Subject: Inspection robot for customers' data centres

We look after server rooms for banks and build our own field equipment. Technicians now walk every aisle each night to read labels and fault lamps, look for hot spots and note temperature and humidity. We want a mobile manipulator to do that round: a self-driving base with an arm that holds cameras up to the racks. We need 30 a year.

The rooms have 600 mm floor tiles, 1200 mm aisles and 2000 mm racks. The base may be at most 600 mm wide and 750 mm long, and the robot must turn round in an aisle with its arm put away. It must pass doors at no more than 1800 mm high, and cope with 1:12 ramps and bevelled 13 mm sills. Our vans' loading ramps limit it to 160 kg.

The cameras must face equipment squarely, right way up, from 200 to 1900 mm above the floor, also with the lights off. We'll try other tools later, so the arm must end in an ISO 9409-1-50-4-M6 flange and carry 3 kg there at any reach without the robot tipping.

It should work 6 hours between charges. Our docks have two sprung fingers, 84 mm apart and 268 mm above the floor, and give 6 A at 48 V.

People share the aisles. Gaps that close must follow ISO 13854, anyone must be able to stop the robot by hand, the arm may not drop when power fails, and we must be able to free a trapped person with the drives off.

Our technicians should change a complete joint, or its electronics, on site with hand tools. Joints are rebuilt in our own workshop, so we need access to every part inside.

Please aim for EUR 40,000 per robot, parts and labour, with no more than EUR 15,000 of tooling for the whole project.

**Design reasoning**

## What the aisle and the rack ask

The cameras sit 152 mm below the middle of the last wrist joint when the head hangs upright: 94 to the flange and 58 in the head. Views at 200 and 1900 mm therefore put the wrist at 352 and 2052 mm, a span of 1700. The worst load is 3 kg on the stretched arm, which loads the shoulder and tips the base sideways.

The mass budget is 128 kg. My piece-by-piece estimate comes to 144 kg, so drives and lift are sized for that.

## Reaching both ends of a rack

| Question | Option | Result |
|---|---|---|
| Height | 860 mm arm on a fixed shoulder | At mid-height it needs 850 mm up and down, leaving √(860² − 850²) = 131 mm sideways, or 234 with the wrist's 103 mm offset. The base is 264 mm to its side: it fails. |
| | Longer arm, fixed shoulder | 450 mm sideways, 103 of them from the wrist, needs √(850² + 347²) = 918 mm. Shoulder torque grows roughly in proportion, from about 125 to 133 N m, which leaves only 3% of the gear's 137 in hand. |
| | **860 mm arm on a 600 mm lift** | The shoulder runs from 659 to 1259 mm. Chosen. |
| Drive | Driven wheels near one end | With the axle 75 mm from the end, the far corner sweeps a 1257 mm circle: too wide for the aisle. |
| | **Driven wheels amidships, four castors** | The base turns in 817 mm. Chosen. |
| Arm | Bought arm | Joint rebuilds depend on its maker. |
| | **Own joints in two sizes** | Every part can be reached once the glued encoder rings are off, and three joints share each size. Chosen. |
| Skirt and deck | Injection moulded | Moulds for 650 mm covers would take the tooling budget. |
| | **Thermoformed over plugs** | Chosen. |

## Keeping the wheels down and the robot up

At the foot of a 1:12 ramp, castors 239 mm ahead of and behind the axle lift it 239/12/2 = 10 mm clear. Each 150 mm wheel therefore sits on a sprung swing arm that moves 115 × sin 7° = 14 mm each way; 12 would do for the ramp, but is 1 less than the sill. The spring gives about 68 N, which the lever turns into 68 × 233/115 = 138 N at the wheel. With the unit's own weight the wheel presses with about 180 N, and 133 N at its lowest.

Stiffer springs would take load off the castors, which steady the arm. With the castors swivelled inward, the tipping line is 164 mm from the middle. About 119 kg below the arm gives 119 × 9.81 × 0.164 = 191 N m. The springs take away 180 × (0.376 − 0.048) = 59, leaving 132 N m against an estimated 87 from the arm. A 12.7 mm floor plate puts weight low between the castors. The arm moves slowly when stretched, and folds before the robot drives.

## The lift

An extruded aluminium spine carries two size 20 rails and a 20 × 10 ball screw. The arm's moment is about 170 N m at the rails. Blocks 140 mm apart on two rails take 170/0.14/2 = 607 N each, against a rating of 17.8 kN.

The servo drives the screw by a 1:1 belt. A second brake sits on the screw itself, so a broken belt can't drop the arm at rest; in travel that brake is open. It needs 340 × 0.010/2π = 0.54 N m and gives 2.

## Six joints from two kits

J1 to J3 are 124 mm across, J4 to J6 86 mm. Each has a 100:1 strain wave gear, frameless motor, spring-applied brake, two encoder rings and a driver board in a row. The lesser of gear rating and 70% of motor torque through the gear counts: 137 N m for the large size, 0.42 × 100 × 0.7 = 29 for the small.

| Axis | Needs, estimated | Gives |
|---|---|---|
| Wheels on the ramp | 118 N × 0.075/2 = 4.4 N m each | 15 N m |
| Lift | 34.6 kg: 340 N | 680 N |
| J1 | acceleration only, on a level floor | 137 N m |
| J2 | 125 N m | 137 N m; brake 3.2 × 100 = 320 |
| J3 | under 50 N m | 137 N m |
| J4 to J6 | about 10 N m | 29 N m; brake 0.4 × 100 = 40 |

J3 could be smaller, but a third kit would add parts for 30 joints a year. The upper arm is a 101.6 × 3.2 mm tube. Where it is bored to 96 mm for its ends, bending is 125,000/20,900 = 6 MPa, so strength doesn't decide its size.

## Pieces for a small tooling budget

| Pieces | Material | Process and what it asks |
|---|---|---|
| Floor plate, webs, castor brackets, chassis plate | S235 | laser, bends; coated, the first three after welding |
| Spine, column sides | 6063 | extruded; 1 mm left on the spine's seats for milling |
| Carriage, neck, shelf, column foot, swing arms | 6061 | milled from plate |
| Joint housings, elbow | A356 | sand cast on one core, seats machined |
| Motor plates and housings; output flanges | 6061; 7075 | turned; the motor parts' seats in one chucking |
| Motor shafts | 42CrMo4 | turned, journals ground |
| Skirt halves, deck | ABS | thermoformed, 3° draft |
| Joint caps, sleeves, shroud, lantern, end panels, head shell | PA12 | powder printed |
| Band, column panels, camera bracket | 5052 | laser, bends |
| Laser window, light guides | acrylic | laser |

Gears, motors, bearings, brakes, rails, screw, castors, wheel drives, battery, computer, sensors and cameras are bought.

## Power and data through a turning arm

Two power cores and one control cable run through the hollow joints from board to board. The camera cable runs outside in a 20 mm conduit, so it can be replaced without opening a joint. An energy chain in the column takes up the lift's travel.

Stop buttons on the deck's nose and tail and on the column's top, the scanner's near field and two drop sensors trip a safety relay. Without the one on the nose, nobody in front of the robot could reach a button. It sits on the bridge under the deck, so that the deck lifts off over it. The drives brake for 0.5 s, then two contactors open and all brakes close. A sprung key opens the brakes of arm and wheels with the drives off; a helper must hold the arm first. The lift's two brakes stay shut, else 340 N would sink onto whoever is trapped below. A 6 mm T-handle key, 200 mm long and kept with the release key, goes through a hole in the column's top into the screw's end. It turns the screw against both brakes: 2 + 1.5 + 0.54 = 4 N m, or 40 N at each end of a 100 mm handle.

## Building and opening it

The chassis comes first, then electronics, column, carriage and shelf. The arm is built aside and set on the shelf. Covers go on last and come off with the robot standing whole. The battery slides out rearward.

Three screws open a joint's cap and reach its board. Radial screws hold each joint to its neighbours, and a dowel in each socket clocks it. Brake and motor lie behind glued encoder rings, so they are workshop jobs.

## Check against the brief

| Target | Verdict |
|---|---|
| Base 600 × 750 mm | Met: 528 × 656 over light strips and charging contacts |
| Turning in 1200 mm | Base met, 817 mm; the folded arm is to be tested |
| 1800 mm at doors | Met with the lift down and the arm folded: 1437 mm |
| 160 kg | 128 budgeted, 144 estimated; to be weighed |
| Ramp 1:12 | To be tested: climbing needs about 118/360 = 0.33 friction; braking downhill, which unloads the wheels, needs more |
| Sill 13 mm | To be tested: the wheels keep the floor while castors stand on it, and they rise 14 mm, 1 more than the sill |
| Cameras at 200 to 1900 mm | Heights reached: up to 1259 + 860 − 152 = 1967, and 200 with the wrist 307 below the lowered shoulder; room for the arm between base and racks, and holding the head upright and square to them, to be tested |
| Dark rooms, hot spots, climate | Text, night and thermal cameras, lamp and probe provided; reading labels in the dark to be tested |
| Flange | Met: 63 mm face, 31.5 mm bore, 6 mm dowel hole and four M6 threads on a 50 mm circle, as ISO 9409-1-50-4-M6 asks |
| 3 kg at any reach | To be tested: J2 has only 9% in hand over an estimate; the arm has to be weighed, and lightened if J2 falls short |
| No tipping | To be tested: 132/87 = 1.5, but about 1.2 if the robot weighs only 128 kg |
| 6 hours | Missed at full listed loads: 1440 Wh × 0.8/235 W = 4.9 h before driving and converter losses; real draw to be tested |
| Dock | Contacts met: centred 84 apart at 268 mm; docking and charging to be tested |
| ISO 13854 | Missed under the neck: lowered, it stands 970 − 544 − 393 = 33 mm above the collar, where a hand needs 100; a higher bottom stop or a guard has to be worked out. Elsewhere: 25 mm between shelf and shroud. The edges of the shroud's 70 mm slot clear the arm's foot by √(35² + 94²) − 75 = 25 and the shelf's bulge by (5 × 6 + 25 × 16)/17.1 = 25, where a 60 mm slot would leave 23; other gaps to be tested. The lift creeps over its last 120 mm, held to 140 N, which softens the pinch but doesn't widen the gap |
| Stop, hold, release | Hold provided, to be tested; missed if the belt breaks in travel. Stop provided at front, rear and top; whether the folded arm leaves the front button free is to be tested. Release to be tested: 4 N m cranks the lift, but a helper must hold the arm before the key frees it, and the key needs a live battery; how to free one joint at a time, also without current, has to be worked out |
| Joint or board changed on site | Joint to be tested, board missed: hand tools suffice, but the arm's plugs must pass 9.4 mm bores in the wrist, and a new board's encoder chips must be zeroed, so far a bench job |
| Joints rebuilt in the workshop | To be tested: the parts come out at front and rear, but stator, rotor, cable tube and encoder rings are glued; how they come apart unharmed has to be worked out |
| EUR 40,000, EUR 15,000 tooling | Not costed: parts, labour and tooling for 30 robots a year have to be priced before release. Two joint kits, printed and thermoformed covers and sand castings serve it; two extrusion dies work against it |

## To be done next

None of this is in the model that follows yet; all of it holds up its release.

1. Sense the screw's speed, so that its brake shuts when the belt breaks. Where the sensor sits, and how far the lift falls before the brake holds, has to be worked out.
2. Test braking down the ramp, stiffen the wheel springs to suit, and ballast the base to keep 1.5 against tipping, within 160 kg.
3. Fit a battery of at least 235 × 6/0.8 = 1763 Wh, plus driving and losses; it will be heavier. One of the same kind would be 170 × 1763/1440 = 208 mm high, but the bay has only 245 − 43 − 8 = 194 under the chassis plate: it takes a denser pack or a larger bay.
4. Give each joint a pin at a known angle, to zero new boards on site. Where it can pass through flange and housing, and how the plugs get through the wrist, has to be worked out.
5. Raise the lift's bottom stop by 100 − 33 = 67 mm, or guard the gap under the neck. Whether the cameras still get down to 200 mm with the higher stop has to be worked out.

design.py (build123d, millimetres) builds the pieces and their assembly, and ends with product, the parts list, where each made piece names the folder of its shop programs. Its other words: bodies: what moves as one, the first standing still; joins: how the copies of a body hold; joints: a tree, each at 0 in the pose drawn; stops: copies that meet at the end of a range; couples: gears, screws, belts and cables; rolls: how it runs on the floor; springs: their two ends; cables: drawn only; order: each copy with the way it comes from, and how far; show: about six seconds of the product at work; along: threaded on before the wire is fixed; yearly: how many are made in a year; spec: the ratings, loads, sizes and flows of such a product; drives: what moves each axis; tools: tool points with their payload; tolerances: datums, sizes and fits that matter, by piece. Part 1 of 5:

FILE: design.py
"""Data centre inspection robot: wheeled base, lift column, six-axis arm and sensor head."""

import math
from collections import defaultdict
from dataclasses import dataclass
from functools import cache
from types import SimpleNamespace

from build123d import *


X, Y, Z = Vector(1, 0, 0), Vector(0, 1, 0), Vector(0, 0, 1)
SIDES = (1, -1)
ON_BASE = (Align.CENTER, Align.CENTER, Align.MIN)
HANGING = (Align.CENTER, Align.CENTER, Align.MAX)

# Metric threads, ISO 273 clearance holes and screw heads
PITCH = {3: 0.5, 4: 0.7, 5: 0.8, 6: 1.0, 8: 1.25, 16: 1.5}  # coarse, but for the connectors' M16
CLEARANCE = {3: 3.4, 4: 4.5, 5: 5.5, 6: 6.6, 8: 9}
COUNTERBORE = {3: 6.5, 4: 8, 5: 10, 6: 11, 8: 15}
COUNTERSINK = {3: 6.8, 4: 9}
CAP_HEAD = {3: 5.5, 4: 7, 5: 8.5, 6: 10, 8: 13}
HEX_KEY = {3: 2.5, 4: 3, 5: 4, 6: 5, 8: 6}
TAPPING_PILOT, TAPPING_CLEAR = 2.8, 4  # for 3.5 mm screws in printed nylon
DRILL_POINT = 0.3  # length of a 118 degree point, in diameters
LEAD_IN = 0.5
SLIP = 0.03  # comes off a spigot that locates
PRESS = 0.02  # a bearing seat or dowel hole is so much tight
CLAMP = 0.1  # a bearing stands so far out of its seat, so that its cover presses on the ring
BOND = 0.15  # gap round a glued pane or light guide


@dataclass(frozen=True)
class Holes:
    """Like holes. Each spot is a mouth, with its z pointing out of the material."""

    spots: list
    d: float
    depth: float
    tap: int = 0
    thread: float = 0
    sink: float = 0
    head: tuple = ()
    reamed: bool = False

    @property
    def seats(self):
        """Where the screws' heads bear."""
        return [spot * Pos(0, 0, -self.head[1]) if self.head else spot for spot in self.spots]


@dataclass(frozen=True)
class Fold:
    """Bent sheet: the middle line of its section on a plane, its thickness and inside radius."""

    plane: Plane
    path: list
    t: float
    r: float


def xyz(vector):
    return [round(value, 4) for value in Vector(vector)]


def facing(way, points):
    return [Plane(point, z_dir=way).location for point in points]


def plan(points, z, way=Z):
    return facing(way, [(x, y, z) for x, y in points])


def mirrored(points):
    """Each point, and its twin across x = 0."""
    return [(side * x, *rest) for x, *rest in points for side in SIDES]


def corners(x, y):
    return mirrored([(x, y), (x, -y)])


def circle_of(diameter, count, start=0):
    turns = [math.radians(start + k * 360 / count) for k in range(count)]
    return [(diameter / 2 * math.cos(a), diameter / 2 * math.sin(a)) for a in turns]


def radial(diameter, z, count):
    """Spots round a cylinder, half a pitch off x."""
    return [Plane((x, y, z), z_dir=(x, y, 0)).location for x, y in circle_of(diameter, count, 180 / count)]


def tapped(spots, m, thread):
    return Holes(spots, m - PITCH[m], thread + 3 * PITCH[m], tap=m, thread=thread)


def tapped_through(spots, m, wall):
    return tapped(spots, m, wall + 2.2 * PITCH[m])


def clear(spots, m, wall):
    return Holes(spots, CLEARANCE[m], wall + 0.5)


def countersunk(spots, m, wall):
    return Holes(spots, CLEARANCE[m], wall + 0.5, sink=COUNTERSINK[m])


def counterbored(spots, m, wall, depth):
    return Holes(spots, CLEARANCE[m], wall + 0.5, head=(COUNTERBORE[m], depth))


def dowelled(spots, d, depth):
    return Holes(spots, d, depth, reamed=True)


def outline(points):
    """A sketch through points (x, y), or (x, y, corner radius)."""
    with BuildSketch() as sketch:
        Polygon(*[tuple(p[:2]) for p in points], align=None)
        for x, y, radius in (p for p in points if len(p) == 3):
            fillet(sketch.vertices().sort_by_distance((x, y, 0))[0], radius)
    return sketch.sketch


def symmetric(points):
    """The whole outline, from its half at +x."""
    return [*points, *[(-x, *rest) for x, *rest in reversed(points)]]


def rounded_plan(half_x, front, back, radius):
    return outline(symmetric([(half_x, front, radius), (half_x, back, radius)]))


def lathe_line(points):
    """Radius and z along a turned face given as (diameter, z) or (diameter, z, chamfer)."""
    flat = [Vector(p[0] / 2, p[1]) for p in points]
    line = []
    for k, (point, given) in enumerate(zip(flat, points)):
        if len(given) == 2:
            line.append(point)
        else:
            line += [point + (other - point).normalized() * given[2] for other in (flat[k - 1], flat[(k + 1) % len(flat)])]
    return [(round(p.X, 4), round(p.Y, 4)) for p in line]


def turned(points):
    """The half section of a turned piece, ready to revolve about z."""
    return Plane.XZ * outline(lathe_line(points))


def bent(fold):
    """The section of a bent sheet, ready to extrude."""
    path = [Vector(*p) for p in fold.path]
    ways = [(b - a).normalized() for a, b in zip(path, path[1:])]
    skins = []
    for side in SIDES:
        skin = []
        for point, before, after in zip(path, [ways[0], *ways], [*ways, ways[-1]]):
            spot = point + Z.cross(before + after) * (side * fold.t / 2 / (1 + before.dot(after)))
            turn = before.cross(after).Z * side
            skin.append((spot.X, spot.Y, fold.r + fold.t * (turn < 0)) if abs(turn) > 1e-6 else (spot.X, spot.Y))
        skins += skin[::side]
    return fold.plane * outline(skins)


def drill(*patterns):
    """Cuts holes in the part that is being built. Threads are plain, at the major diameter."""
    for holes in patterns:
        r = holes.d / 2
        wall = [(r, -holes.depth), (0, -holes.depth - DRILL_POINT * holes.d)]
        if holes.tap:
            wall = [(holes.tap / 2, 0), (holes.tap / 2, -holes.thread), (r, -holes.thread), *wall]
        elif holes.sink:
            wall = [(holes.sink / 2, 0), (r, r - holes.sink / 2), *wall]
        elif holes.head:
            wall = [(holes.head[0] / 2, 0), (holes.head[0] / 2, -holes.head[1]), (r, -holes.head[1]), *wall]
        else:
            wall = [(r, 0), *wall]
        tool = Solid.revolve(Face(Wire.make_polygon([(x, 0, z) for x, z in [(0, 0), *wall]])), 360, Axis.Z)
        with Locations(*holes.spots):
            add(tool, mode=Mode.SUBTRACT)


def block(x, y, z, mode=Mode.ADD):
    """A box between two values of each of x, y and z, in the part that is being built."""
    spans = [sorted(span) for span in (x, y, z)]
    with Locations(tuple(low for low, high in spans)):
        Box(*(high - low for low, high in spans), align=Align.MIN, mode=mode)


def bore_seat(spots, d, depth):
    """A bore with a lead-in at its mouth, in the part that is being built."""
    with Locations(*spots):
        Cylinder(d / 2, depth, align=HANGING, mode=Mode.SUBTRACT)
        Cone(d / 2, d / 2 + LEAD_IN, LEAD_IN, align=HANGING, mode=Mode.SUBTRACT)


def posts(spots, d, depth, mode=Mode.ADD):
    """Cylinders that hang from the spots, in the part that is being built."""
    with Locations(*spots):
        Cylinder(d / 2, depth, align=HANGING, mode=mode)


# ---------------------------------------------------------------- Base: covers
BASE_W, BASE_L, BASE_R = 522, 650, 28
SKIRT_Z, BAND_Z, DECK_Z, DECK_TOP = 28, 232, 330, 385
SKIRT_H = BAND_Z - 1 - SKIRT_Z
DRAFT = 3
SKIRT_WALL, SKIRT_FOOT_R, SKIRT_RIM = 2.9, 12, 6.5
SKIRT_SCREW_PITCH, STRAP_Z, STRAP = 20, 62, (44, 20, 12)
DECK_WALL, DECK_TRIM = 3.2, 0.1  # the rim is trimmed short of the band
DECK_H = DECK_TOP - DECK_Z
DECK_NOSE = (26, 32, -234, 240)  # height and radius of the knuckle, y and radius of the blend into the top
DECK_TAIL = (34, 34, 262, 150)
BAND_T = 1.9
STRIP_Z, STRIP_H, STRIP_T = 218, 32, 3
PANEL_W, PANEL_T, PANEL_TOP, PANEL_LIP_W = 256, 5, 337, 244
SEAM = 0.5
WINDOW_Z, WINDOW_H, WINDOW_T = 255, 40, 2
SONAR_Z, SONAR_PITCH, SONAR_W, SONAR_H, SONAR_L = 319, 61, 20, 16, 14
CHASSIS_TOP = 250
CHASSIS_X, CHASSIS_Y = 244, 305
POST_Y, POST_W, POST_FOOT = 170, 36, 34
POST_SCREW_Z = (205, 300)
PANEL_FOOT, PANEL_FOOT_T, PANEL_SCREW = 40, 6, (112, 31)
PAD_W, PAD_H, PAD_T, PAD_X, PAD_Z = 60, 24, 3.04, 42, 268  # charging contacts, for the dock's sprung fingers
TAIL_FRONT, TAIL_LEG, TAIL_SCREW = 199, (16, 14), (143, 275)
TAIL_SWITCH_X, TAIL_SWITCH_Y, SWITCH_HOLE, SWITCH_PAD = (92, 31), 278, 22.3, (38, 5)
DECK_SCREW_X, DECK_SCREW_Y = 51, -226
FRONT_STOP_PAD, FRONT_STOP_BORE, FRONT_STOP_HOLE = 44, 36, 48  # the pad stands through the deck's hole; its bore takes the nut and a spanner
DECK_TOP_SCREWS = mirrored([(195, -153), (212, 90)])
DECK_POST_D, DECK_POST_TAB = 12, 12

# ---------------------------------------------------------------- Column: covers
COLUMN_X, COLUMN_FRONT, COLUMN_BACK, COLUMN_R = 131, 26, 204, 14
COLUMN_Y = (COLUMN_FRONT + COLUMN_BACK) / 2
SIDE_IN, SIDE_WALL, SIDE_LIP, SIDE_LIP_T = 108, 3, 32, 5
SIDE_Z, SIDE_TOP = 390, 1236
SIDE_SCREW_Z, SIDE_SCREW_PITCH = (542, 1222), 45
SLOT_W = 56
SLOT_TOP = 1190  # a finger's room above the shelf at its highest
FACE_Y, FACE_T, FACE_Z, FACE_TOP, FACE_RETURN, FACE_FLANGE = 30, 1.9, 413, 1150, 12, 30
FACE_SCREW_Y, FACE_SCREW_Z = 51, (450, 671, 892, 1113)
BACK_Y, BACK_SCREWS = 200, mirrored([(60, 680), (60, 1050)])
COLLAR_GAP, COLLAR_STEP = 0.3, 8
COLLAR_FLARE = [(0, 200, -42, 238, 62), (8, 193, -35, 234, 58), (15, 170, -12, 224, 44), (27, 150, 8, 214, 30), (42, 138, 19, 209, 21), (60, 134, 23, 207, 17)]  # z, x, front, back, corner
COLLAR_SCREWS = mirrored([(160, 30), (160, 190)])
TOP_X, TOP_FRONT, TOP_BACK, TOP_R, TOP_WALL, TOP_FLOOR = 141, 20, 210, 14, 3, 4
SHROUD_Z, MAST_TOP, CROWN_Z, CROWN_H = 1090, 1250, 1395, 42
LANTERN_Z = MAST_TOP + TOP_FLOOR
TOP_SCREWS = mirrored([(90, 70), (90, 140)])
CROWN_LIP, CROWN_SCREW_Y = 12, (90, 170)
GUIDE_T = 4
BROW = [(116, 1338, 3), (126, 1340, 3), (115, 1390, 6), (60, 1390, 3), (62, 1380, 3), (106, 1379, 2)]  # x, z, corner of the upper light
WING = [(68, 1284, 4), (124, 1304, 4), (122, 1316, 4), (98, 1314, 10), (68, 1297, 4)]  # the lower light
SIDE_LIGHT = (46, 1290, 10, 48)  # y, z, width, height
LAMP_BOARD = (256, 116, 1.6)
LAMP_BOARD_Y, LAMP_BOARD_Z = 64, 1264
TOP_STOP_Z, FAN_AT, FAN_SIZE, FAN_PITCH, CLIMATE_AT = 1335, (80, 1320), 40, 32, (-80, 1300)


def skirt_body(wall):
    inset = SKIRT_H * math.tan(math.radians(DRAFT)) + wall
    with BuildPart() as tub:
        with BuildSketch(Plane.XY.offset(SKIRT_H)):
            RectangleRounded(BASE_W - 2 * wall, BASE_L - 2 * wall, BASE_R - wall)
        extrude(amount=wall - SKIRT_H, taper=DRAFT)
        fillet(tub.edges().group_by(Axis.Z)[0], min(SKIRT_FOOT_R - wall, BASE_R - inset))
    return tub.part


SKIRT_OPENING = (BASE_W / 2 - SKIRT_H * math.tan(math.radians(DRAFT)) - SKIRT_RIM, BASE_L / 2 - SKIRT_H * math.tan(math.radians(DRAFT)) - SKIRT_RIM)
SKIRT_OPENING_R = 11
SKIRT_OUT = Vector(math.cos(math.radians(DRAFT)), 0, -math.sin(math.radians(DRAFT)))


def skirt_x(z):
    return BASE_W / 2 - (SKIRT_Z + SKIRT_H - z) * math.tan(math.radians(DRAFT))


SKIRT_SCREWS = [*((side * SKIRT_SCREW_PITCH / 2 - POST_Y, POST_SCREW_Z[0]) for side in SIDES), (-SKIRT_SCREW_PITCH / 2, STRAP_Z)]  # y and z
SKIRT_HOLES = Holes([spot for side in SIDES for spot in facing((side * SKIRT_OUT.X, 0, SKIRT_OUT.Z), [(side * skirt_x(z), y, z - SKIRT_Z) for y, z in SKIRT_SCREWS])], TAPPING_CLEAR, 6)
STRAP_PLACE = Plane((skirt_x(STRAP_Z) - SKIRT_WALL, 0, STRAP_Z), x_dir=Y, z_dir=SKIRT_OUT).location


def make_skirt():
    """One of two like halves. It drops out from behind the blue strip and slides off endwise, which opens the battery's or the computer's bay."""
    with BuildPart() as skirt:
        add(skirt_body(0))
        add(skirt_body(SKIRT_WALL), mode=Mode.SUBTRACT)
        with BuildSketch():
            RectangleRounded(2 * SKIRT_OPENING[0], 2 * SKIRT_OPENING[1], SKIRT_OPENING_R)
        extrude(amount=SKIRT_FOOT_R, both=True, mode=Mode.SUBTRACT)
        split(bisect_by=Plane.XZ.offset(SEAM))  # the seam in the base's sides
        drill(SKIRT_HOLES)
    return skirt.part


def make_skirt_strap():
    with BuildPart() as strap:
        Box(*STRAP, align=HANGING)
        fillet(strap.edges().filter_by(Axis.Z), 6)
        posts(plan(mirrored([(SKIRT_SCREW_PITCH / 2, 0)]), 0), TAPPING_PILOT, STRAP[2], Mode.SUBTRACT)
    return strap.part


@cache
def deck_body(wall, below=0):
    """The deck as a solid, wall inside its skin, carried on below its rim if asked."""
    lean, deep = math.tan(math.radians(DRAFT)), 30
    (nose_z, nose_r, nose_y, nose_blend), (tail_z, tail_r, tail_y, tail_blend) = DECK_NOSE, DECK_TAIL
    side = outline([(-BASE_L / 2 - deep * lean, -deep), (BASE_L / 2 + deep * lean, -deep), (BASE_L / 2 - tail_z * lean, tail_z, tail_r),
                    (tail_y, DECK_H, tail_blend), (nose_y, DECK_H, nose_blend), (nose_z * lean - BASE_L / 2, nose_z, nose_r)])
    front = outline(symmetric([(BASE_W / 2 - wall + deep * lean, -deep), (BASE_W / 2 - wall - 2 * DECK_H * lean, 2 * DECK_H)]))
    section = Face(side.face().outer_wire().offset_2d(-wall)) if wall else side
    with BuildPart() as deck:
        extrude(Plane.YZ * section, amount=BASE_W, both=True)
        extrude(Plane.XZ * front, amount=BASE_L, both=True, mode=Mode.INTERSECT)
        flanks = deck.faces().sort_by(Axis.X)
        fillet([edge for face in (flanks[0], flanks[-1]) for edge in face.edges() if edge.center().Z > wall + 1 - deep], BASE_R - wall)
        split(bisect_by=Plane.XY.offset(-below))
    return deck.part


def on_blend(end, x, y):
    """A spot and its twin on the blend between the deck's top and its nose or tail."""
    knuckle_z, _, top_y, blend = end
    way, slope = math.copysign(1, top_y), math.atan2(DECK_H - knuckle_z, BASE_L / 2 - abs(top_y) - knuckle_z * math.tan(math.radians(DRAFT)))
    tilt = math.asin((abs(y) - abs(top_y) + blend * math.tan(slope / 2)) / blend)
    return [Plane(point, x_dir=X, z_dir=(0, way * math.sin(tilt), math.cos(tilt))).location for point in mirrored([(x, y, DECK_H - blend * (1 - math.cos(tilt)))])]


DECK_HOLES = Holes(on_blend(DECK_NOSE, DECK_SCREW_X, DECK_SCREW_Y), TAPPING_CLEAR, 6)
DECK_TOP_HOLES = Holes(plan(DECK_TOP_SCREWS, DECK_H), TAPPING_CLEAR, 6)
DECK_COLLAR_HOLES = Holes(plan(COLLAR_SCREWS, DECK_H - DECK_WALL, -Z), TAPPING_CLEAR, 6)
DECK_OPENING = symmetric([(COLUMN_X + 1, COLUMN_FRONT - 1, COLUMN_R), (COLUMN_X + 1, BASE_L / 2 + 25, COLUMN_R)])  # open to the rear
DECK_NOTCH_W, DECK_NOTCH_H = PANEL_LIP_W + 2 * SEAM, PANEL_TOP + SEAM - DECK_Z


def deck_shell():
    with BuildPart() as shell:
        add(deck_body(0, -DECK_TRIM))
        add(deck_body(DECK_WALL, 1), mode=Mode.SUBTRACT)
        with Locations(*[(0, side * BASE_L / 2, 0) for side in SIDES]):  # notches for the panels' raised lips
            Box(DECK_NOTCH_W, 4 * PANEL_T, 2 * DECK_NOTCH_H, mode=Mode.SUBTRACT)
    return shell.part


def make_deck():
    """With the collar, it lifts and comes off forward past the column; fuses, drivers and belt lie under it."""
    with BuildPart() as deck:
        add(deck_shell())
        extrude(outline(DECK_OPENING), amount=2 * DECK_H, dir=Z, mode=Mode.SUBTRACT)
        posts(plan([(0, DECK_SCREW_Y)], DECK_H + 1), FRONT_STOP_HOLE, 15, Mode.SUBTRACT)  # it lifts off over the front stop button
        drill(DECK_HOLES, DECK_TOP_HOLES, DECK_COLLAR_HOLES)
    return deck.part


def round_the_base(inset, t):
    """The right half of a band of thickness t, whose outside lies inset within the base's outline."""
    x, y = BASE_W / 2 - inset - t / 2, BASE_L / 2 - inset - t / 2
    return Fold(Plane.XY, [(PANEL_W / 2 + SEAM, -y), (x, -y), (x, y), (PANEL_W / 2 + SEAM, y)], t, BASE_R - inset - t)


BAND_FOLD, STRIP_FOLD = round_the_base(0, BAND_T), round_the_base(-STRIP_T, STRIP_T)
BAND_HOLES = Holes(facing(X, [(BASE_W / 2, side * POST_Y, POST_SCREW_Z[1] - BAND_Z) for side in SIDES]), TAPPING_CLEAR, 3)


def make_band():
    with BuildPart() as band:
        extrude(bent(BAND_FOLD), amount=DECK_Z - BAND_Z, dir=Z)
        drill(BAND_HOLES)
    return band.part


def make_side_strip():
    with BuildPart() as strip:
        extrude(bent(STRIP_FOLD), amount=STRIP_H, dir=Z)
    return strip.part


def make_end_strip():
    with BuildPart() as strip:
        Box(PANEL_W, STRIP_H, STRIP_T, align=ON_BASE)
    return strip.part


def make_laser_window():
    with BuildPart() as pane:
        Box(PANEL_W, WINDOW_H - 2 * BOND, WINDOW_T, align=ON_BASE)
    return pane.part


PANEL_HOLES = clear(plan(mirrored([PANEL_SCREW]), CHASSIS_TOP - BAND_Z + PANEL_FOOT_T), 4, PANEL_FOOT_T)
FRONT_SONARS = [(k - 1.5) * SONAR_PITCH for k in range(4)]
REAR_SONARS = [side * SONAR_PITCH / 2 for side in SIDES]


def end_panel(sonars):
    """The band's middle, with its outer face on y = 0, its feet and the sonars' sleeves."""
    foot_z, height = CHASSIS_TOP - BAND_Z, DECK_Z - BAND_Z
    shape = symmetric([(PANEL_W / 2, 0), (PANEL_W / 2, height), (PANEL_LIP_W / 2, height), (PANEL_LIP_W / 2, PANEL_TOP - BAND_Z, 2)])
    with BuildPart() as panel:
        extrude(Plane.XZ * outline(shape), amount=PANEL_T, dir=Y)
        for side in SIDES:
            block((side * (PANEL_W / 2 - 6), side * (PANEL_W / 2 + 12)), (BAND_T, PANEL_T + 4), (foot_z, height - 2))  # backs the band's end
            block((side * (PANEL_SCREW[0] - 12), side * (PANEL_W / 2 - 2)), (PANEL_T, PANEL_FOOT), (foot_z, foot_z + PANEL_FOOT_T))
            rib = outline([(PANEL_T, foot_z), (PANEL_FOOT, foot_z), (PANEL_FOOT, foot_z + PANEL_FOOT_T), (PANEL_T, height - 20)])
            extrude(Plane.YZ.offset(side * (PANEL_W / 2 - 4)) * rib, amount=2, both=True)
        with BuildSketch(Plane.XZ):
            with Locations(*[(x, SONAR_Z - BAND_Z) for x in sonars]):
                Rectangle(SONAR_W + 4, SONAR_H + 4)
        extrude(amount=-SONAR_L)
        with BuildSketch(Plane.XZ):
            with Locations(*[(x, SONAR_Z - BAND_Z) for x in sonars]):
                Rectangle(SONAR_W, SONAR_H)
        extrude(amount=-SONAR_L, mode=Mode.SUBTRACT)
        drill(PANEL_HOLES)
    return panel.part


def make_front_panel():
    low = WINDOW_Z - BAND_Z
    with BuildPart() as panel:
        add(end_panel(FRONT_SONARS))
        block((-PANEL_W / 2, PANEL_W / 2), (0, WINDOW_T), (low, low + WINDOW_H), Mode.SUBTRACT)
        with BuildSketch(Plane.XZ):
            with Locations((0, low + WINDOW_H / 2)):
                RectangleRounded(PANEL_W - 20, WINDOW_H - 8, 3)
        extrude(amount=-PANEL_T, mode=Mode.SUBTRACT)
    return panel.part


PAD_HOLES = countersunk(plan(mirrored([(PAD_W / 2 - 10, 0)]), PAD_T), 4, PAD_T)
PAD_PLACES = [Plane((side * PAD_X, 0, PAD_Z - BAND_Z), x_dir=X, z_dir=-Y).location for side in SIDES]


def make_rear_panel():
    with BuildPart() as panel:
        add(end_panel(REAR_SONARS))
        posts([place * Pos(0, 0, -PAD_T) * spot for place in PAD_PLACES for spot in PAD_HOLES.spots], CLEARANCE[4], PANEL_T, Mode.SUBTRACT)
    return panel.part


def make_charge_contact():
    with BuildPart() as pad:
        with BuildSketch():
            RectangleRounded(PAD_W, PAD_H, 4)
        extrude(amount=PAD_T)
        drill(PAD_HOLES)
    return pad.part


POST_HOLE = clear(plan([(-POST_FOOT / 2 - 4, 0)], PANEL_FOOT_T), 4, PANEL_FOOT_T)


def make_cover_post():
    """Stands on the chassis plate's edge, x = 0; skirt and band screw to it, and it centres the deck."""
    band, top = BASE_W / 2 - BAND_T - CHASSIS_X, DECK_Z - CHASSIS_TOP
    skirt_z, low = POST_SCREW_Z[0] - CHASSIS_TOP, POST_SCREW_Z[0] - CHASSIS_TOP - 10
    skirt = lambda z: skirt_x(CHASSIS_TOP + z) - CHASSIS_X - SKIRT_WALL
    step, peg = BAND_Z - CHASSIS_TOP, BASE_W / 2 - DECK_WALL - 0.8 - CHASSIS_X
    section = [(1, low), (skirt(low), low), (skirt(step), step), (band, step), (band, top - 1), (peg, top - 1), (peg - 1.5, top + 8), (1, top + 8),
               (-8, PANEL_FOOT_T, 4), (-POST_FOOT, PANEL_FOOT_T), (-POST_FOOT, 0), (1, 0)]
    with BuildPart() as post:
        extrude(Plane.XZ * outline(section), amount=POST_W / 2, both=True)
        for_skirt = facing(SKIRT_OUT, [(skirt(skirt_z) + SKIRT_WALL, side * SKIRT_SCREW_PITCH / 2, skirt_z) for side in SIDES])
        posts(facing(X, [(band, 0, POST_SCREW_Z[1] - CHASSIS_TOP)]) + for_skirt, TAPPING_PILOT, 22, Mode.SUBTRACT)
        drill(POST_HOLE)
    return post.part


BRIDGE_HOLES = clear(plan(mirrored([(DECK_SCREW_X + 22, 0)]), PANEL_FOOT_T), 4, PANEL_FOOT_T)


def make_deck_bridge():
    """Stands on the chassis plate behind the laser scanner, and takes the deck's two front screws and the front stop button."""
    top, leg = DECK_TOP - CHASSIS_TOP, DECK_SCREW_X
    seats = [Pos(0, -DECK_SCREW_Y, DECK_Z - CHASSIS_TOP) * spot * Pos(0, 0, -DECK_WALL) for spot in DECK_HOLES.spots]
    arch = symmetric([(leg - 7, top - 26, 12), (leg - 7, 0), (leg + 32, 0), (leg + 32, PANEL_FOOT_T), (leg + 7, PANEL_FOOT_T, 5), (leg + 7, top - 12, 2)])
    with BuildPart() as bridge:
        extrude(Plane.XZ * outline(arch), amount=9, both=True)
        posts(seats, 10, 14)
        posts(seats, TAPPING_PILOT, 14, Mode.SUBTRACT)
        pad = plan([(0, 0)], top)
        posts(pad, FRONT_STOP_PAD, 26)
        posts([spot * Pos(0, 0, -SWITCH_PAD[1]) for spot in pad], FRONT_STOP_BORE, 30, Mode.SUBTRACT)
        posts(pad, SWITCH_HOLE, SWITCH_PAD[1], Mode.SUBTRACT)
        drill(BRIDGE_HOLES)
    return bridge.part


DECK_POST_HOLE = clear(plan([(0, DECK_POST_TAB)], PANEL_FOOT_T), 4, PANEL_FOOT_T)
DECK_POST_PLACES = [Pos(x, y, CHASSIS_TOP) * Rot(0, 0, 180 * (y < 0)) for x, y in DECK_TOP_SCREWS]


def make_deck_post():
    """Stands on the chassis plate and carries the deck's flat top."""
    height = DECK_TOP - DECK_WALL - CHASSIS_TOP
    with BuildPart() as post:
        with BuildSketch():
            with Locations((0, DECK_POST_TAB / 2)):
                SlotCenterToCenter(DECK_POST_TAB, DECK_POST_D, rotation=90)
        extrude(amount=PANEL_FOOT_T)
        Cylinder(DECK_POST_D / 2, height, align=ON_BASE)
        posts(plan([(0, 0)], height), TAPPING_PILOT, 14, Mode.SUBTRACT)
        drill(DECK_POST_HOLE)
    return post.part


SIDE_W, SIDE_HALF = COLUMN_X - SIDE_IN, (COLUMN_BACK - COLUMN_FRONT) / 2
SIDE_SECTION = [(x, side * y, *r) for side in SIDES for x, y, *r in [
    (SIDE_W, SIDE_HALF, COLUMN_R), (0, SIDE_HALF, 4), (0, SIDE_HALF - SIDE_LIP, 1), (SIDE_LIP_T, SIDE_HALF - SIDE_LIP, 1),
    (SIDE_LIP_T, SIDE_HALF - SIDE_WALL, 1), (SIDE_W - SIDE_WALL, SIDE_HALF - SIDE_WALL, COLUMN_R - SIDE_WALL)][::side]]
SIDE_HOLES = clear(facing(X, [(SIDE_W, k * SIDE_SCREW_PITCH, z - SIDE_Z) for z in SIDE_SCREW_Z for k in (-1, 0, 1)]), 5, SIDE_WALL)
SIDE_THREADS = tapped_through(facing(-X, [(0, side * (COLUMN_Y - FACE_SCREW_Y), z - SIDE_Z) for z in FACE_SCREW_Z for side in SIDES]), 4, SIDE_LIP_T)


def make_column_side():
    with BuildPart() as side:
        extrude(outline(SIDE_SECTION), amount=SIDE_TOP - SIDE_Z, dir=Z)
        drill(SIDE_HOLES, SIDE_THREADS)
    return side.part


FACE_H = FACE_TOP - FACE_Z
FACE_FOLD = Fold(Plane.XY, [(SLOT_W / 2 + FACE_T / 2, FACE_RETURN), (SLOT_W / 2 + FACE_T / 2, FACE_T / 2), (SIDE_IN - FACE_T / 2, FACE_T / 2), (SIDE_IN - FACE_T / 2, FACE_FLANGE)], FACE_T, 2)
FACE_HOLES = clear(facing(-X, [(SIDE_IN - FACE_T, FACE_SCREW_Y - FACE_Y, z - FACE_Z - FACE_H / 2) for z in FACE_SCREW_Z]), 4, FACE_T)


def make_column_face():
    with BuildPart() as face:
        extrude(bent(FACE_FOLD), amount=FACE_H / 2, both=True)
        drill(FACE_HOLES)
    return face.part


BACK_HOLES = clear(plan([(x, z - SIDE_Z) for x, z in BACK_SCREWS], FACE_T), 5, FACE_T)


def make_column_back():
    with BuildPart() as back:
        extrude(rounded_plan(SIDE_IN - SEAM, 0, FACE_TOP - SIDE_Z, 2), amount=FACE_T, dir=Z)
        drill(BACK_HOLES)
    return back.part


def flare(foot):
    return [Pos(0, 0, foot + z) * rounded_plan(*sizes) for z, *sizes in COLLAR_FLARE]


COLLAR_H, CHEEK_X, CHEEK_FRONT, CHEEK_BACK, CHEEK_R = COLLAR_FLARE[-1]
CHEEK_HALF = SIDE_SCREW_Z[0] - DECK_TOP - COLLAR_H
CHEEK_HOLES = clear(facing(X, [(CHEEK_X, COLUMN_Y + k * SIDE_SCREW_PITCH, 0) for k in (0, 1)]), 5, CHEEK_X - COLUMN_X)


def make_collar_cheek():
    """It carries the collar on up the column's side and holds it down; turned over, it fits the other side."""
    with BuildPart() as cheek:
        extrude(rounded_plan(CHEEK_X, CHEEK_FRONT, CHEEK_BACK, CHEEK_R), amount=CHEEK_HALF, both=True)
        extrude(rounded_plan(COLUMN_X, COLUMN_FRONT - COLLAR_GAP, COLUMN_BACK + COLLAR_GAP, COLUMN_R), amount=CHEEK_HALF, both=True, mode=Mode.SUBTRACT)
        split(bisect_by=Plane.YZ.offset(SIDE_IN))
        drill(CHEEK_HOLES)
    return cheek.part


def round_the_column(back):
    return rounded_plan(COLUMN_X + COLLAR_GAP, COLUMN_FRONT - COLLAR_GAP, back + COLLAR_GAP, COLUMN_R + COLLAR_GAP)


def make_collar():
    x, height = CHEEK_X, COLLAR_H + 1
    with BuildPart() as collar:
        loft(flare(0))
        block((-SIDE_IN, SIDE_IN), (COLLAR_FLARE[0][2], COLUMN_Y), (COLLAR_STEP, height), Mode.SUBTRACT)  # open in front, for the carriage
        for side in SIDES:  # hollows under the flare
            hollow = outline([(side * (x + 2), 0), (side * (COLLAR_FLARE[0][1] - 8), 0), (side * (COLLAR_FLARE[1][1] - 8), 5), (side * (COLLAR_FLARE[2][1] - 4), 12), (side * (x + 2), 34)])
            extrude(Plane.XZ.offset(-COLUMN_Y) * hollow, amount=68, both=True, mode=Mode.SUBTRACT)
        extrude(round_the_column(BASE_L), amount=height, dir=Z, mode=Mode.SUBTRACT)  # open to the rear
        posts(plan(COLLAR_SCREWS, 0, -Z), TAPPING_PILOT, 11, Mode.SUBTRACT)
    return collar.part


TAIL_SWITCHES = dict(zip(("Isolator", "Stop button", "Release key", "Reset button"), (spot * Pos(0, 0, 0.5) for x in TAIL_SWITCH_X for spot in on_blend(DECK_TAIL, x, TAIL_SWITCH_Y))))
TAIL_HOLES = clear(plan(mirrored([TAIL_SCREW]), CHASSIS_TOP - DECK_Z + PANEL_FOOT_T), 4, PANEL_FOOT_T)


def make_deck_tail():
    """Closes deck and collar behind the column. It stays on its legs, with its four switches, when the deck is off."""
    floor, leg_y = CHASSIS_TOP - DECK_Z, [TAIL_SCREW[1] + side * TAIL_LEG[1] / 2 for side in SIDES]
    with BuildPart() as tail:
        loft(flare(DECK_H))
        add(deck_shell())
        block((-COLUMN_X, COLUMN_X), (TAIL_FRONT, BASE_L), (0, DECK_H + COLLAR_H), Mode.INTERSECT)
        extrude(round_the_column(COLUMN_BACK), amount=DECK_H + COLLAR_H, dir=Z, mode=Mode.SUBTRACT)
        for side in SIDES:
            inner = side * (COLUMN_X - 1 - TAIL_LEG[0])
            block((inner, side * (COLUMN_X - 1)), leg_y, (floor, TAIL_SWITCHES["Isolator"].position.Z - 2))
            block((inner, side * (TAIL_SCREW[0] + 7)), leg_y, (floor, floor + PANEL_FOOT_T))
        posts(TAIL_SWITCHES.values(), *SWITCH_PAD)
        posts(TAIL_SWITCHES.values(), SWITCH_HOLE, SWITCH_PAD[1], Mode.SUBTRACT)
        drill(TAIL_HOLES)
    return tail.part


def top_plan(inset=0):
    return rounded_plan(TOP_X - inset, TOP_FRONT + inset, TOP_BACK - inset, TOP_R - inset)


TOP_OPENING = rounded_plan(74, 60, 204, 10)  # for air and cables


def make_shroud():
    height, lip = LANTERN_Z - SHROUD_Z, 6.5
    with BuildPart() as shroud:
        extrude(top_plan(), amount=height, dir=Z)
        fillet(shroud.edges().group_by(Axis.Z)[0], 5)
        extrude(Pos(0, 0, lip) * top_plan(TOP_WALL), amount=height - TOP_FLOOR - lip, dir=Z, mode=Mode.SUBTRACT)
        extrude(rounded_plan(TOP_X - lip, TOP_FRONT + 5.5, TOP_BACK - 5.5, TOP_R), amount=lip, dir=Z, mode=Mode.SUBTRACT)
        extrude(Pos(0, 0, height) * TOP_OPENING, amount=TOP_FLOOR, dir=-Z, mode=Mode.SUBTRACT)
        with BuildSketch(Plane.XZ):  # the lift's slot runs on into it
            RectangleRounded(SLOT_W + 14, 2 * (SLOT_TOP - SHROUD_Z), 6)  # so wide that its edges clear shelf and arm foot by a finger's room
        extrude(amount=-COLUMN_Y, mode=Mode.SUBTRACT)
        posts(plan(TOP_SCREWS, height), CLEARANCE[5], TOP_FLOOR, Mode.SUBTRACT)
    return shroud.part


def side_light():
    with BuildSketch() as light:
        SlotOverall(SIDE_LIGHT[3], SIDE_LIGHT[2], rotation=90)
    return light.sketch


def centred(points):
    """An outline moved to its first corner."""
    return outline([(x - points[0][0], y - points[0][1], r) for x, y, r in points])


def guide_places(points):
    """A light guide and its twin in the lantern's face, their fronts 1 proud."""
    x, z = points[0][0], points[0][1] - LANTERN_Z
    return [Plane((x, TOP_FRONT + TOP_WALL, z), x_dir=X, z_dir=-Y).location, Plane((-x, TOP_FRONT + TOP_WALL - GUIDE_T, z), x_dir=-X, z_dir=Y).location]


SIDE_LIGHT_PLACES = [Plane((side * (TOP_X - TOP_WALL), SIDE_LIGHT[0], SIDE_LIGHT[1] - LANTERN_Z), x_dir=side * Y, z_dir=side * X).location for side in SIDES]
LANTERN_HOLES = clear(plan(TOP_SCREWS, TOP_FLOOR), 5, TOP_FLOOR)
CROWN_SCREWS = [spot for side in SIDES for spot in facing(side * X, [(side * TOP_X, y, -CROWN_LIP / 2) for y in CROWN_SCREW_Y])]
TOP_STOP = Plane((0, TOP_BACK, TOP_STOP_Z - LANTERN_Z), x_dir=X, z_dir=Y).location
CLIMATE_PLACE = Plane((CLIMATE_AT[0], TOP_BACK, CLIMATE_AT[1] - LANTERN_Z), x_dir=X, z_dir=Y).location
FAN_PLACE = Plane((FAN_AT[0], TOP_BACK - TOP_WALL, FAN_AT[1] - LANTERN_Z), x_dir=X, z_dir=-Y).location
VENT_SCREWS = [FAN_PLACE * spot for spot in plan(corners(FAN_PITCH / 2, FAN_PITCH / 2), -TOP_WALL, -Z)]


def make_lantern():
    height, (board_w, board_h, board_t) = CROWN_Z - LANTERN_Z, LAMP_BOARD
    board_z = LAMP_BOARD_Z - LANTERN_Z
    with BuildPart() as lantern:
        extrude(top_plan(), amount=height, dir=Z)
        extrude(Pos(0, 0, TOP_FLOOR) * top_plan(TOP_WALL), amount=height, dir=Z, mode=Mode.SUBTRACT)
        extrude(TOP_OPENING, amount=TOP_FLOOR, dir=Z, mode=Mode.SUBTRACT)
        for side in SIDES:  # guides for the lamp board
            block((side * (board_w / 2 - 3), side * (TOP_X - 1)), (LAMP_BOARD_Y - 5, LAMP_BOARD_Y + 3), (TOP_FLOOR, board_z + board_h))
        block((-80, 80), (LAMP_BOARD_Y - 9, LAMP_BOARD_Y - 1), (1, board_z + 6))  # it backs the board at its plugs
        block((-board_w / 2 - 0.3, board_w / 2 + 0.3), (LAMP_BOARD_Y - board_t - 0.2, LAMP_BOARD_Y + 0.2), (board_z, height), Mode.SUBTRACT)
        for places, shape in ((guide_places(BROW), centred(BROW)), (guide_places(WING), centred(WING)), (SIDE_LIGHT_PLACES, side_light())):
            slot = Face(shape.face().outer_wire().offset_2d(BOND))
            for place in places:
                extrude(place * Pos(0, 0, GUIDE_T / 2) * slot, amount=GUIDE_T / 2 + 0.5, both=True, mode=Mode.SUBTRACT)
        with Locations(FAN_PLACE):  # the fan draws air in here and sends it down the column
            with GridLocations(0, 5, 1, 5):
                Box(26, 3, 2 * TOP_WALL, mode=Mode.SUBTRACT)
        posts(VENT_SCREWS, CLEARANCE[3], TOP_WALL, Mode.SUBTRACT)
        posts([TOP_STOP, CLIMATE_PLACE], SWITCH_HOLE, TOP_WALL, Mode.SUBTRACT)
        posts([Pos(0, 0, height) * spot for spot in CROWN_SCREWS], TAPPING_CLEAR, TOP_WALL + 0.1, Mode.SUBTRACT)
        drill(LANTERN_HOLES)
    return lantern.part


def dome(wall):
    with BuildPart() as body:
        with BuildSketch(Plane.XZ):
            with BuildLine():
                arc = ThreePointArc((-TOP_X, 12 - wall), (0, CROWN_H - wall), (TOP_X, 12 - wall))
                Polyline(arc @ 1, (TOP_X, -CROWN_LIP), (-TOP_X, -CROWN_LIP), arc @ 0)
            make_face()
        extrude(amount=-TOP_BACK - 10)
        extrude(top_plan(wall), amount=2 * CROWN_H, both=True, mode=Mode.INTERSECT)
        fillet(body.faces().sort_by(Axis.Z)[-1].edges(), 11 - wall)
    return body.part


def make_crown():
    lip = TOP_WALL + 0.3
    with BuildPart() as crown:
        add(dome(0))
        split(bisect_by=Plane.XY)
        extrude(top_plan(lip), amount=CROWN_LIP, dir=-Z)
        add(dome(TOP_WALL) & Pos(0, COLUMN_Y, 2) * Solid.make_box(400, 400, 100, Plane((-200, -200, 0))), mode=Mode.SUBTRACT)
        extrude(Pos(0, 0, 3) * top_plan(lip + 2.5), amount=CROWN_LIP + 3, dir=-Z, mode=Mode.SUBTRACT)
        for side in SIDES:  # stops that keep the lamp board down
            block((side * (LAMP_BOARD[0] / 2 - 8), side * (TOP_X - lip - 1)), (LAMP_BOARD_Y - 4, LAMP_BOARD_Y + 2), (LAMP_BOARD_Z + LAMP_BOARD[1] + 0.3 - CROWN_Z, 1))
        bosses = [spot * Pos(0, 0, -lip) for spot in CROWN_SCREWS]
        posts(bosses, 9, 12)
        posts(bosses, TAPPING_PILOT, 12, Mode.SUBTRACT)
        posts(plan([(0, SCREW_Y)], CROWN_H + 1), CRANK_HOLE, 10, Mode.SUBTRACT)  # for the key that cranks the lift
    return crown.part


def light_guide(shape):
    with BuildPart() as guide:
        extrude(shape, amount=GUIDE_T, dir=Z)
    return guide.part


def make_brow_light():
    return light_guide(centred(BROW))


def make_wing_light():
    return light_guide(centred(WING))


def make_side_light():
    return light_guide(side_light())


# ---------------------------------------------------------------- Arm: joint modules
# A module lies along z: its output looks toward -z, its cap toward +z and its side port toward +x.
GEAR_RATIO, GEAR_SCREWS, CUP_PLACES, PLATE_SCREWS = 100, 12, 8, 8
CAP_SLANT, GASKET_T, GASKET_GAP = 15, 3, 2  # the foam is squeezed by a third
WASHER_RING_T, END_FLOAT = 1.9, 0.3
SEAT_PLAY = 0.02  # of the spigots, which are turned to their measured bores, and of the rear bearing; front bearing and wave generator are pressed, so the cam runs 0.01 off centre
KEY_PLAY = 0.1  # round a clocking dowel, so that the spigot alone centres
GUIDE_BUSH_L, FLEX_DOWEL_SUNK = 8, 0.5
BOARD_T = 1.6
POWER_SOCKET_L, MOTOR_SOCKET_L, SIGNAL_SOCKET_L, BRAKE_SOCKET_L = 13, 14, 6.5, 4.5  # from their pins to their mouths; all lie flat on the driver board
MOTOR_PLUG = 240
BRAKE_SCREW_TURN, POST_TURN = 30, 60
PLUG_H = 6


def joint_sizes(**given):
    """Adds the stations along the axis that follow from the bought parts' sizes."""
    j = SimpleNamespace(**given)
    j.z_recess = j.plate_t + CLAMP  # under the outer plate
    j.z_cross = j.plate_t + j.cross[2]  # behind the crossed roller bearing
    j.z_cup = j.z_cross + j.inner_t  # the flexspline's boss
    j.z_gear = j.z_cup + j.cup_reach  # the circular spline's seat
    j.z_plate = j.z_gear + j.gear_w  # the motor plate
    j.z_flange = j.z_plate + j.flange_t  # the motor housing's flange
    j.z_front = j.z_flange - 1 + j.ball[2]  # behind the front motor bearing
    j.z_stack = j.z_front + j.rotor_gap
    j.z_rear = j.z_stack + j.stack + j.winding + 1  # the rear motor bearing
    j.z_brake = j.z_rear + j.ball[2] + 1.5
    j.z_board = j.z_brake + j.brake_h + j.post_h
    j.z_rings = j.z_board - 1.5  # the encoder rings' faces
    j.z_shaft = j.z_rings - j.ring_t - 0.3
    j.z_spigot = -j.gap - j.spigot_l
    j.z_dish = -j.gap - 2
    j.bore = j.od - 2 * j.wall
    j.journal = j.guide_bush[0] - 0.04  # of the cable tube
    j.r_winding = (j.stator[0] + 3 + j.stator[1] - 2 * j.rim) / 4  # where the motor's leads come out
    edge = j.board[0] / 2
    j.sockets = {  # where each lies round the driver board, and the radii of its pins and its mouth
        name: SimpleNamespace(turn=turn, pins=pins, mouth=pins + length) for name, turn, pins, length in (
            ("port power", -30, j.plug_r, POWER_SOCKET_L), ("port control", 25, edge - 17, SIGNAL_SOCKET_L), ("tube control", 95, edge - 8, -SIGNAL_SOCKET_L),
            ("tube power", 150, edge - 5, -POWER_SOCKET_L), ("motor", MOTOR_PLUG, j.plug_r, MOTOR_SOCKET_L), ("brake", 280, edge - 7, BRAKE_SOCKET_L))}
    j.r_key = (j.port_od + j.spigot) / 4  # the dowel that clocks a spigot in its socket
    j.slant = Plane((0, 0, j.z_rim), x_dir=(math.cos(math.radians(CAP_SLANT)), 0, math.sin(math.radians(CAP_SLANT))), z_dir=(-math.sin(math.radians(CAP_SLANT)), 0, math.cos(math.radians(CAP_SLANT))))
    j.port = Plane((j.port_x, 0, j.port_z), x_dir=Z, z_dir=-X)
    return j


LARGE = joint_sizes(
    name="Large", od=124, wall=4.5, port_od=112, port_x=74, port_z=62, blend=3, z_rim=113.5, z_top=150, cap_r=14, cap_wall=2.5,
    spigot=100, spigot_l=12, slip=0.07, gap=4, port_m=4, port_screws=8, port_screw_l=12, key=(3, 8),
    cross=(60, 90, 13), rollers=(74.2, 4.9), plate_od=112, plate_t=5, plate_m=4, plate_screw_l=12, inner_t=3.2, out_seal=(68, 76, 4),
    gear_od=110, gear_w=14, gear_pcd=100, gear_m=5, gear_screw_l=35, teeth_d=81.28, cup_reach=23.8, cup_boss=(52, 6.8), cup_bore=26, cup_pcd=40, cup_m=8, cup_screw_l=25, cup_dowel=(8, 20), cup_room=83,
    flange_t=5, ball=(25, 37, 7), race=28.8, in_seal=(28, 35, 3), shaft_bore=21, flat=0.8, tube=(19.05, 2.1), guide_bush=(18, 22), ring_seat=17, v_ring=(27, 6),
    stator=(63, 85), stack=23, winding=5.5, rim=2.2, rotor_bore=51, rotor_gap=3, sleeve_od=90, lead_slot=(18, 31),
    brake_od=86, brake_h=14, brake_hub=34, brake_pcd=63, brake_screw_l=20, post_h=8, cap_post_h=10, ring_t=3, rings=(30, 44), tracks=(11.2, 13.8, 17.2, 20.4), board=(96, 18), plug_r=14, bus_d=2.8, lead_d=2.2)
SMALL = joint_sizes(
    name="Small", od=86, wall=4, port_od=80, port_x=50, port_z=50, blend=2, z_rim=84.5, z_top=112, cap_r=10, cap_wall=2,
    spigot=70, spigot_l=10, slip=0.06, gap=3, port_m=3, port_screws=6, port_screw_l=10, key=(2, 6),
    cross=(30, 55, 10), rollers=(42.1, 3.8), plate_od=72, plate_t=4, plate_m=3, plate_screw_l=10, inner_t=2.7, out_seal=(38, 45, 3),
    gear_od=70, gear_w=7.5, gear_pcd=62, gear_m=3, gear_screw_l=25, teeth_d=50.8, cup_reach=21.3, cup_boss=(32, 4.3), cup_bore=16, cup_pcd=24, cup_m=4, cup_screw_l=16, cup_dowel=(4, 14), cup_room=52,
    flange_t=4.5, ball=(17, 26, 5), race=19.9, in_seal=(19, 24, 2.5), shaft_bore=13.5, flat=0.7, tube=(12.7, 1.65), guide_bush=(12, 14), ring_seat=11.2, v_ring=(18.7, 4.5),
    stator=(35, 50), stack=14, winding=4, rim=1.6, rotor_bore=26, rotor_gap=2, sleeve_od=55, lead_slot=(16, 17),
    brake_od=52, brake_h=10, brake_hub=24, brake_pcd=45, brake_screw_l=16, post_h=6, cap_post_h=6, ring_t=1.7, rings=(21, 34), tracks=(7.6, 9.8, 12.6, 15.6), board=(66, 11), plug_r=9.5, bus_d=2.2, lead_d=1.7)


def socket_holes(j, place=Location()):
    """Countersunk holes round a socket that opens toward -z at z = 0."""
    return countersunk([place * spot for spot in radial(j.port_od, j.spigot_l / 2, j.port_screws)], j.port_m, (j.port_od - j.spigot) / 2 + 0.5)


def key_length(j):
    """How far the clocking dowel stands out of a socket's face."""
    return j.gap - 1.2


def socket_key(j, place=Location()):
    """With it a joint or link goes in one way only, and each encoder is zeroed against it on the test bench."""
    return dowelled([place * spot for spot in plan([(j.r_key, 0)], 0, -Z)], j.key[0] - PRESS, j.key[1] - key_length(j) + 1)


def spigot_key(j, z, wall):
    return dowelled(plan([(j.r_key, 0)], z, -Z), j.key[0] + KEY_PLAY, wall + 1)


def socket(j):
    """The machined bore that takes an output flange or a link end."""
    return [(0, 0), (j.spigot + 2 * LEAD_IN, 0), (j.spigot, LEAD_IN), (j.spigot, j.spigot_l + 0.5), (0, j.spigot_l + 0.5)]


def spigot_threads(j, z):
    return tapped_through(radial(j.spigot - j.slip, z, j.port_screws), j.port_m, 7)


def housing_bore(j):
    """The turned faces, from the front: recess, bearing seat, room for the cup, seat of the gear."""
    recess = j.plate_od + 0.4
    return [(recess + 2 * LEAD_IN, 0), (recess, LEAD_IN), (recess, j.z_recess), (j.cross[1] + 2 * LEAD_IN, j.z_recess), (j.cross[1], j.z_recess + LEAD_IN), (j.cross[1], j.z_cross),
            (j.cup_room, j.z_cross), (j.cup_room, j.z_gear), (j.gear_od, j.z_gear), (j.gear_od, j.z_flange - 1)]


def housing_holes(j):
    return SimpleNamespace(
        plate=tapped(plan(circle_of(j.gear_pcd, PLATE_SCREWS, 180 / PLATE_SCREWS), j.z_recess, -Z), j.plate_m, j.plate_screw_l - j.plate_t + 2),
        gear=tapped(plan(circle_of(j.gear_pcd, GEAR_SCREWS, 180 / GEAR_SCREWS), j.z_gear), j.gear_m, 13),
        port=socket_holes(j, j.port.location),
        key=socket_key(j, j.port.location))


def housing_skin(j, front, back, port_x):
    """Barrel and port as cast, from z = front to back."""
    with BuildPart() as tee:
        with Locations((0, 0, -20)):
            Cylinder(j.od / 2, j.z_top + 40, align=ON_BASE)
        with BuildSketch(Plane.YZ):
            with Locations((0, j.port_z)):
                Circle(j.port_od / 2)
        extrude(amount=port_x)
        fillet([e for e in tee.edges() if e.geom_type not in (GeomType.CIRCLE, GeomType.LINE)], j.blend)
        block((-j.od, j.od), (-j.od, j.od), (front, back), Mode.INTERSECT)
    return tee.part


def housing_room(j, front, back, port_x, stock=0):
    """The cored room: the barrel behind the gear's seat, and the port. Stock is left on what is turned."""
    step = j.z_flange - 1
    ring = Solid.make_cylinder(j.bore / 2 + 0.5, step)
    with BuildPart() as room:
        with BuildSketch(Plane.YZ):
            with Locations((0, j.port_z)):
                Circle(j.spigot / 2 - 2)
        extrude(amount=port_x)
        add(ring, mode=Mode.SUBTRACT)
        cup, gear, shoulder = j.cup_room / 2 - stock, j.gear_od / 2 - stock, (j.z_gear + stock, *[3] * bool(stock))
        revolve(Plane.XZ * outline([(0, front), (cup, front), (cup, shoulder[0]), (gear, *shoulder), (gear, step), (j.bore / 2, step, 2), (j.bore / 2, back), (0, back)]), Axis.Z)
    return room.part


def housing(j):
    with BuildPart() as part:
        add(housing_skin(j, 0, j.z_top, j.port_x))
        add(housing_room(j, 0, j.z_top, j.port_x), mode=Mode.SUBTRACT)
        split(bisect_by=j.slant, keep=Keep.BOTTOM)
        revolve(turned([(0, 0), *housing_bore(j)[:7], (0, j.z_cross)]), Axis.Z, mode=Mode.SUBTRACT)
        revolve(j.port.location * turned(socket(j)), Axis(j.port.origin, X), mode=Mode.SUBTRACT)
        drill(*vars(housing_holes(j)).values())
    return part.part


def cap_seats(j):
    return plan(circle_of(j.brake_pcd, 3, POST_TURN), j.z_board + BOARD_T + j.cap_post_h + 2)


def cap(j):
    low, floor = j.z_rim - j.od / 2, j.z_board + BOARD_T + j.cap_post_h
    rim = j.slant.offset(GASKET_GAP)
    with BuildPart() as part:
        with Locations((0, 0, low)):
            Cylinder(j.od / 2, j.z_top - low, align=ON_BASE)
        fillet(part.edges().sort_by(Axis.Z)[-1], j.cap_r)
        hollow = outline([(0, low), (j.od / 2 - j.wall + 0.5, low), (j.od / 2 - j.wall + 0.5, j.z_top - j.cap_wall, j.cap_r - j.wall), (0, j.z_top - j.cap_wall)])
        revolve(Plane.XZ * hollow, Axis.Z, mode=Mode.SUBTRACT)
        split(bisect_by=rim)
        mouths = plan(circle_of(j.brake_pcd, 3, POST_TURN), j.z_top)
        posts([mouth * Pos(0, 0, -1) for mouth in mouths], 9, j.z_top - 1 - floor)
        drill(counterbored(mouths, 3, j.z_top - floor, j.z_top - floor - 2))
    return part.part


def gasket(j):
    stretch = 1 / math.cos(math.radians(CAP_SLANT))
    with BuildPart() as part:
        with BuildSketch():
            Ellipse((j.od / 2 - 0.3) * stretch, j.od / 2 - 0.3)
            Ellipse((j.bore / 2 + 0.5) * stretch, j.bore / 2 + 0.5, mode=Mode.SUBTRACT)
        extrude(amount=GASKET_T)
    return part.part


def lathe_piece(section, holes=()):
    with BuildPart() as part:
        revolve(turned(section), Axis.Z)
        drill(*holes)
    return part.part

def output_flange_section(j):
    """Its hub is faced flush with the bearing's inner ring, so the inner plate lies flat on both."""
    dish, pilot, hub = j.spigot - 14, j.cup_bore - SLIP, j.z_cross
    tube = j.guide_bush[0]
    return [(j.spigot - j.slip, j.z_spigot, LEAD_IN), (j.spigot - j.slip, -j.gap), (j.port_od, -j.gap, 0.3), (j.port_od, -1, 0.3), (j.out_seal[0], -1), (j.out_seal[0], j.plate_t, LEAD_IN),
            (j.cross[0], j.plate_t), (j.cross[0], hub, LEAD_IN), (pilot, hub), (pilot, j.z_cup + 3, 0.4), (tube, j.z_cup + 3, 0.3), (tube, j.z_dish, LEAD_IN), (dish, j.z_dish), (dish, j.z_spigot, LEAD_IN)]


def cup_spots(j, z):
    """Six screws and two dowels. Their friction alone holds 450 N m in the large joint and 70 in the small; the dowels bear another 640 and 120."""
    spots = plan(circle_of(j.cup_pcd, CUP_PLACES), z)
    return SimpleNamespace(screws=[spot for k, spot in enumerate(spots) if k % 4], dowels=spots[::4])


def cup_holes(j, wall):
    spots = cup_spots(j, wall)
    return [clear(spots.screws, j.cup_m, wall), dowelled(spots.dowels, j.cup_dowel[0], wall + 2)]


def cup_dowel_depth(j):
    return j.cup_dowel[1] + FLEX_DOWEL_SUNK - j.cup_boss[1] - j.inner_t


def output_flange_holes(j):
    hub = cup_spots(j, j.z_cross)
    return [spigot_threads(j, -j.gap - j.spigot_l / 2), spigot_key(j, -j.gap, j.gap - 1),
            tapped(hub.screws, j.cup_m, j.cup_screw_l - WASHER_RING_T - j.cup_boss[1] - j.inner_t + 2), dowelled(hub.dowels, j.cup_dowel[0] - PRESS, cup_dowel_depth(j) + 1)]


def outer_plate_section(j):
    return [(j.plate_od, 0, 0.3), (j.plate_od, j.plate_t, LEAD_IN), (j.out_seal[1] - PRESS, j.plate_t, 0.3), (j.out_seal[1] - PRESS, 0, LEAD_IN)]


def outer_plate_holes(j):
    return [countersunk([Pos(0, 0, -j.z_recess) * spot for spot in housing_holes(j).plate.spots], j.plate_m, j.plate_t)]


def inner_plate_section(j):
    """It keeps the bearing's inner ring on the hub, and seats the flexspline."""
    return [(j.out_seal[0], 0, 0.3), (j.out_seal[0], j.inner_t, 0.3), (j.cup_bore + 0.2, j.inner_t, 0.3), (j.cup_bore + 0.2, 0, 0.3)]


def inner_plate_holes(j):
    return cup_holes(j, j.inner_t)


def washer_ring_holes(j):
    return cup_holes(j, WASHER_RING_T)[0]


def washer_ring(j):
    """Spreads the screws' force over the flexspline's boss, and shuts the dowels in."""
    with BuildPart() as part:
        Cylinder(j.cup_pcd / 2 + CAP_HEAD[j.cup_m] / 2 + 0.5, WASHER_RING_T, align=ON_BASE)
        Hole(j.cup_bore / 2)
        drill(washer_ring_holes(j))
    return part.part


def motor_plate_section(j):
    """z = 0 lies on the circular spline."""
    t, boss, spigot, seat = j.flange_t, j.z_front - j.z_plate, j.stator[1] + 0.05 - SEAT_PLAY, j.flange_t - 1
    return [(j.gear_od - SEAT_PLAY, 0, LEAD_IN), (j.gear_od - SEAT_PLAY, t, 0.3), (spigot, t), (spigot, t + 1.5, 0.4), (j.ball[1] + 6, t + 1.5), (j.ball[1] + 6, boss, LEAD_IN), (j.ball[1] - PRESS / 2, boss, LEAD_IN),
            (j.ball[1] - PRESS / 2, seat), (j.in_seal[1] - PRESS, seat), (j.in_seal[1] - PRESS, 0.5, 0.3), (j.cup_room, 0.5), (j.cup_room, 0)]


def gear_screw_holes(j):
    return [clear(plan(circle_of(j.gear_pcd, GEAR_SCREWS, 180 / GEAR_SCREWS), j.flange_t), j.gear_m, j.flange_t)]


def motor_housing_section(j):
    """z = 0 lies on the motor plate."""
    shoulder, wall, end = (z - j.z_flange for z in (j.z_stack + j.stack, j.z_rear, j.z_brake))
    room, lip = j.stator[1] - j.rim, wall + j.ball[2] + END_FLOAT
    return [(j.gear_od - 0.4, 0, 0.3), (j.gear_od - 0.4, j.flange_t, 0.3), (j.sleeve_od, j.flange_t), (j.sleeve_od, end, LEAD_IN), (j.in_seal[1], end), (j.in_seal[1], lip),
            (j.ball[1] + SEAT_PLAY, lip), (j.ball[1] + SEAT_PLAY, wall, LEAD_IN), (room, wall), (room, shoulder), (j.stator[1] + 0.05, shoulder), (j.stator[1] + 0.05, 0, LEAD_IN)]


def motor_housing_holes(j):
    end = j.z_brake - j.z_flange
    return [*gear_screw_holes(j), tapped_through(plan(circle_of(j.brake_pcd, 3, BRAKE_SCREW_TURN), end), 3, j.z_brake - j.z_rear)]


def lead_slot(j):
    """Through the end wall: the motor's leads go through it straight, plug first, ahead of the stator."""
    width, inner = j.lead_slot
    return Rot(0, 0, MOTOR_PLUG) * outline([(x, side * width / 2, 6) for side in SIDES for x in (inner, j.sleeve_od / 2 + 8)[::-side]])


def motor_housing(j):
    with BuildPart() as part:
        revolve(turned(motor_housing_section(j)), Axis.Z)
        extrude(Pos(0, 0, j.z_brake - j.z_flange) * lead_slot(j), amount=j.z_brake - j.z_rear + 1, dir=-Z, mode=Mode.SUBTRACT)
        drill(*motor_housing_holes(j))
    return part.part


def motor_shaft_section(j):
    """z = 0 is its end in the wave generator."""
    front, stack, rear, end = (z - j.z_gear for z in (j.z_front, j.z_stack, j.z_rear, j.z_shaft))
    d, step, drum, seat = j.ball[0] + PRESS / 2, j.in_seal[0], j.rotor_bore - SLIP, j.guide_bush[1] - PRESS
    return [(d, 0, LEAD_IN), (d, front), (step, front), (step, front + 0.7), (j.rotor_bore + 3, front + 0.7), (j.rotor_bore + 3, stack), (drum, stack), (drum, stack + j.stack, LEAD_IN),
            (step, stack + j.stack), (step, rear), (d, rear), (d, end, 0.3), (seat, end, 0.3), (seat, end - GUIDE_BUSH_L), (j.shaft_bore, end - GUIDE_BUSH_L), (j.shaft_bore, 0, 0.3)]
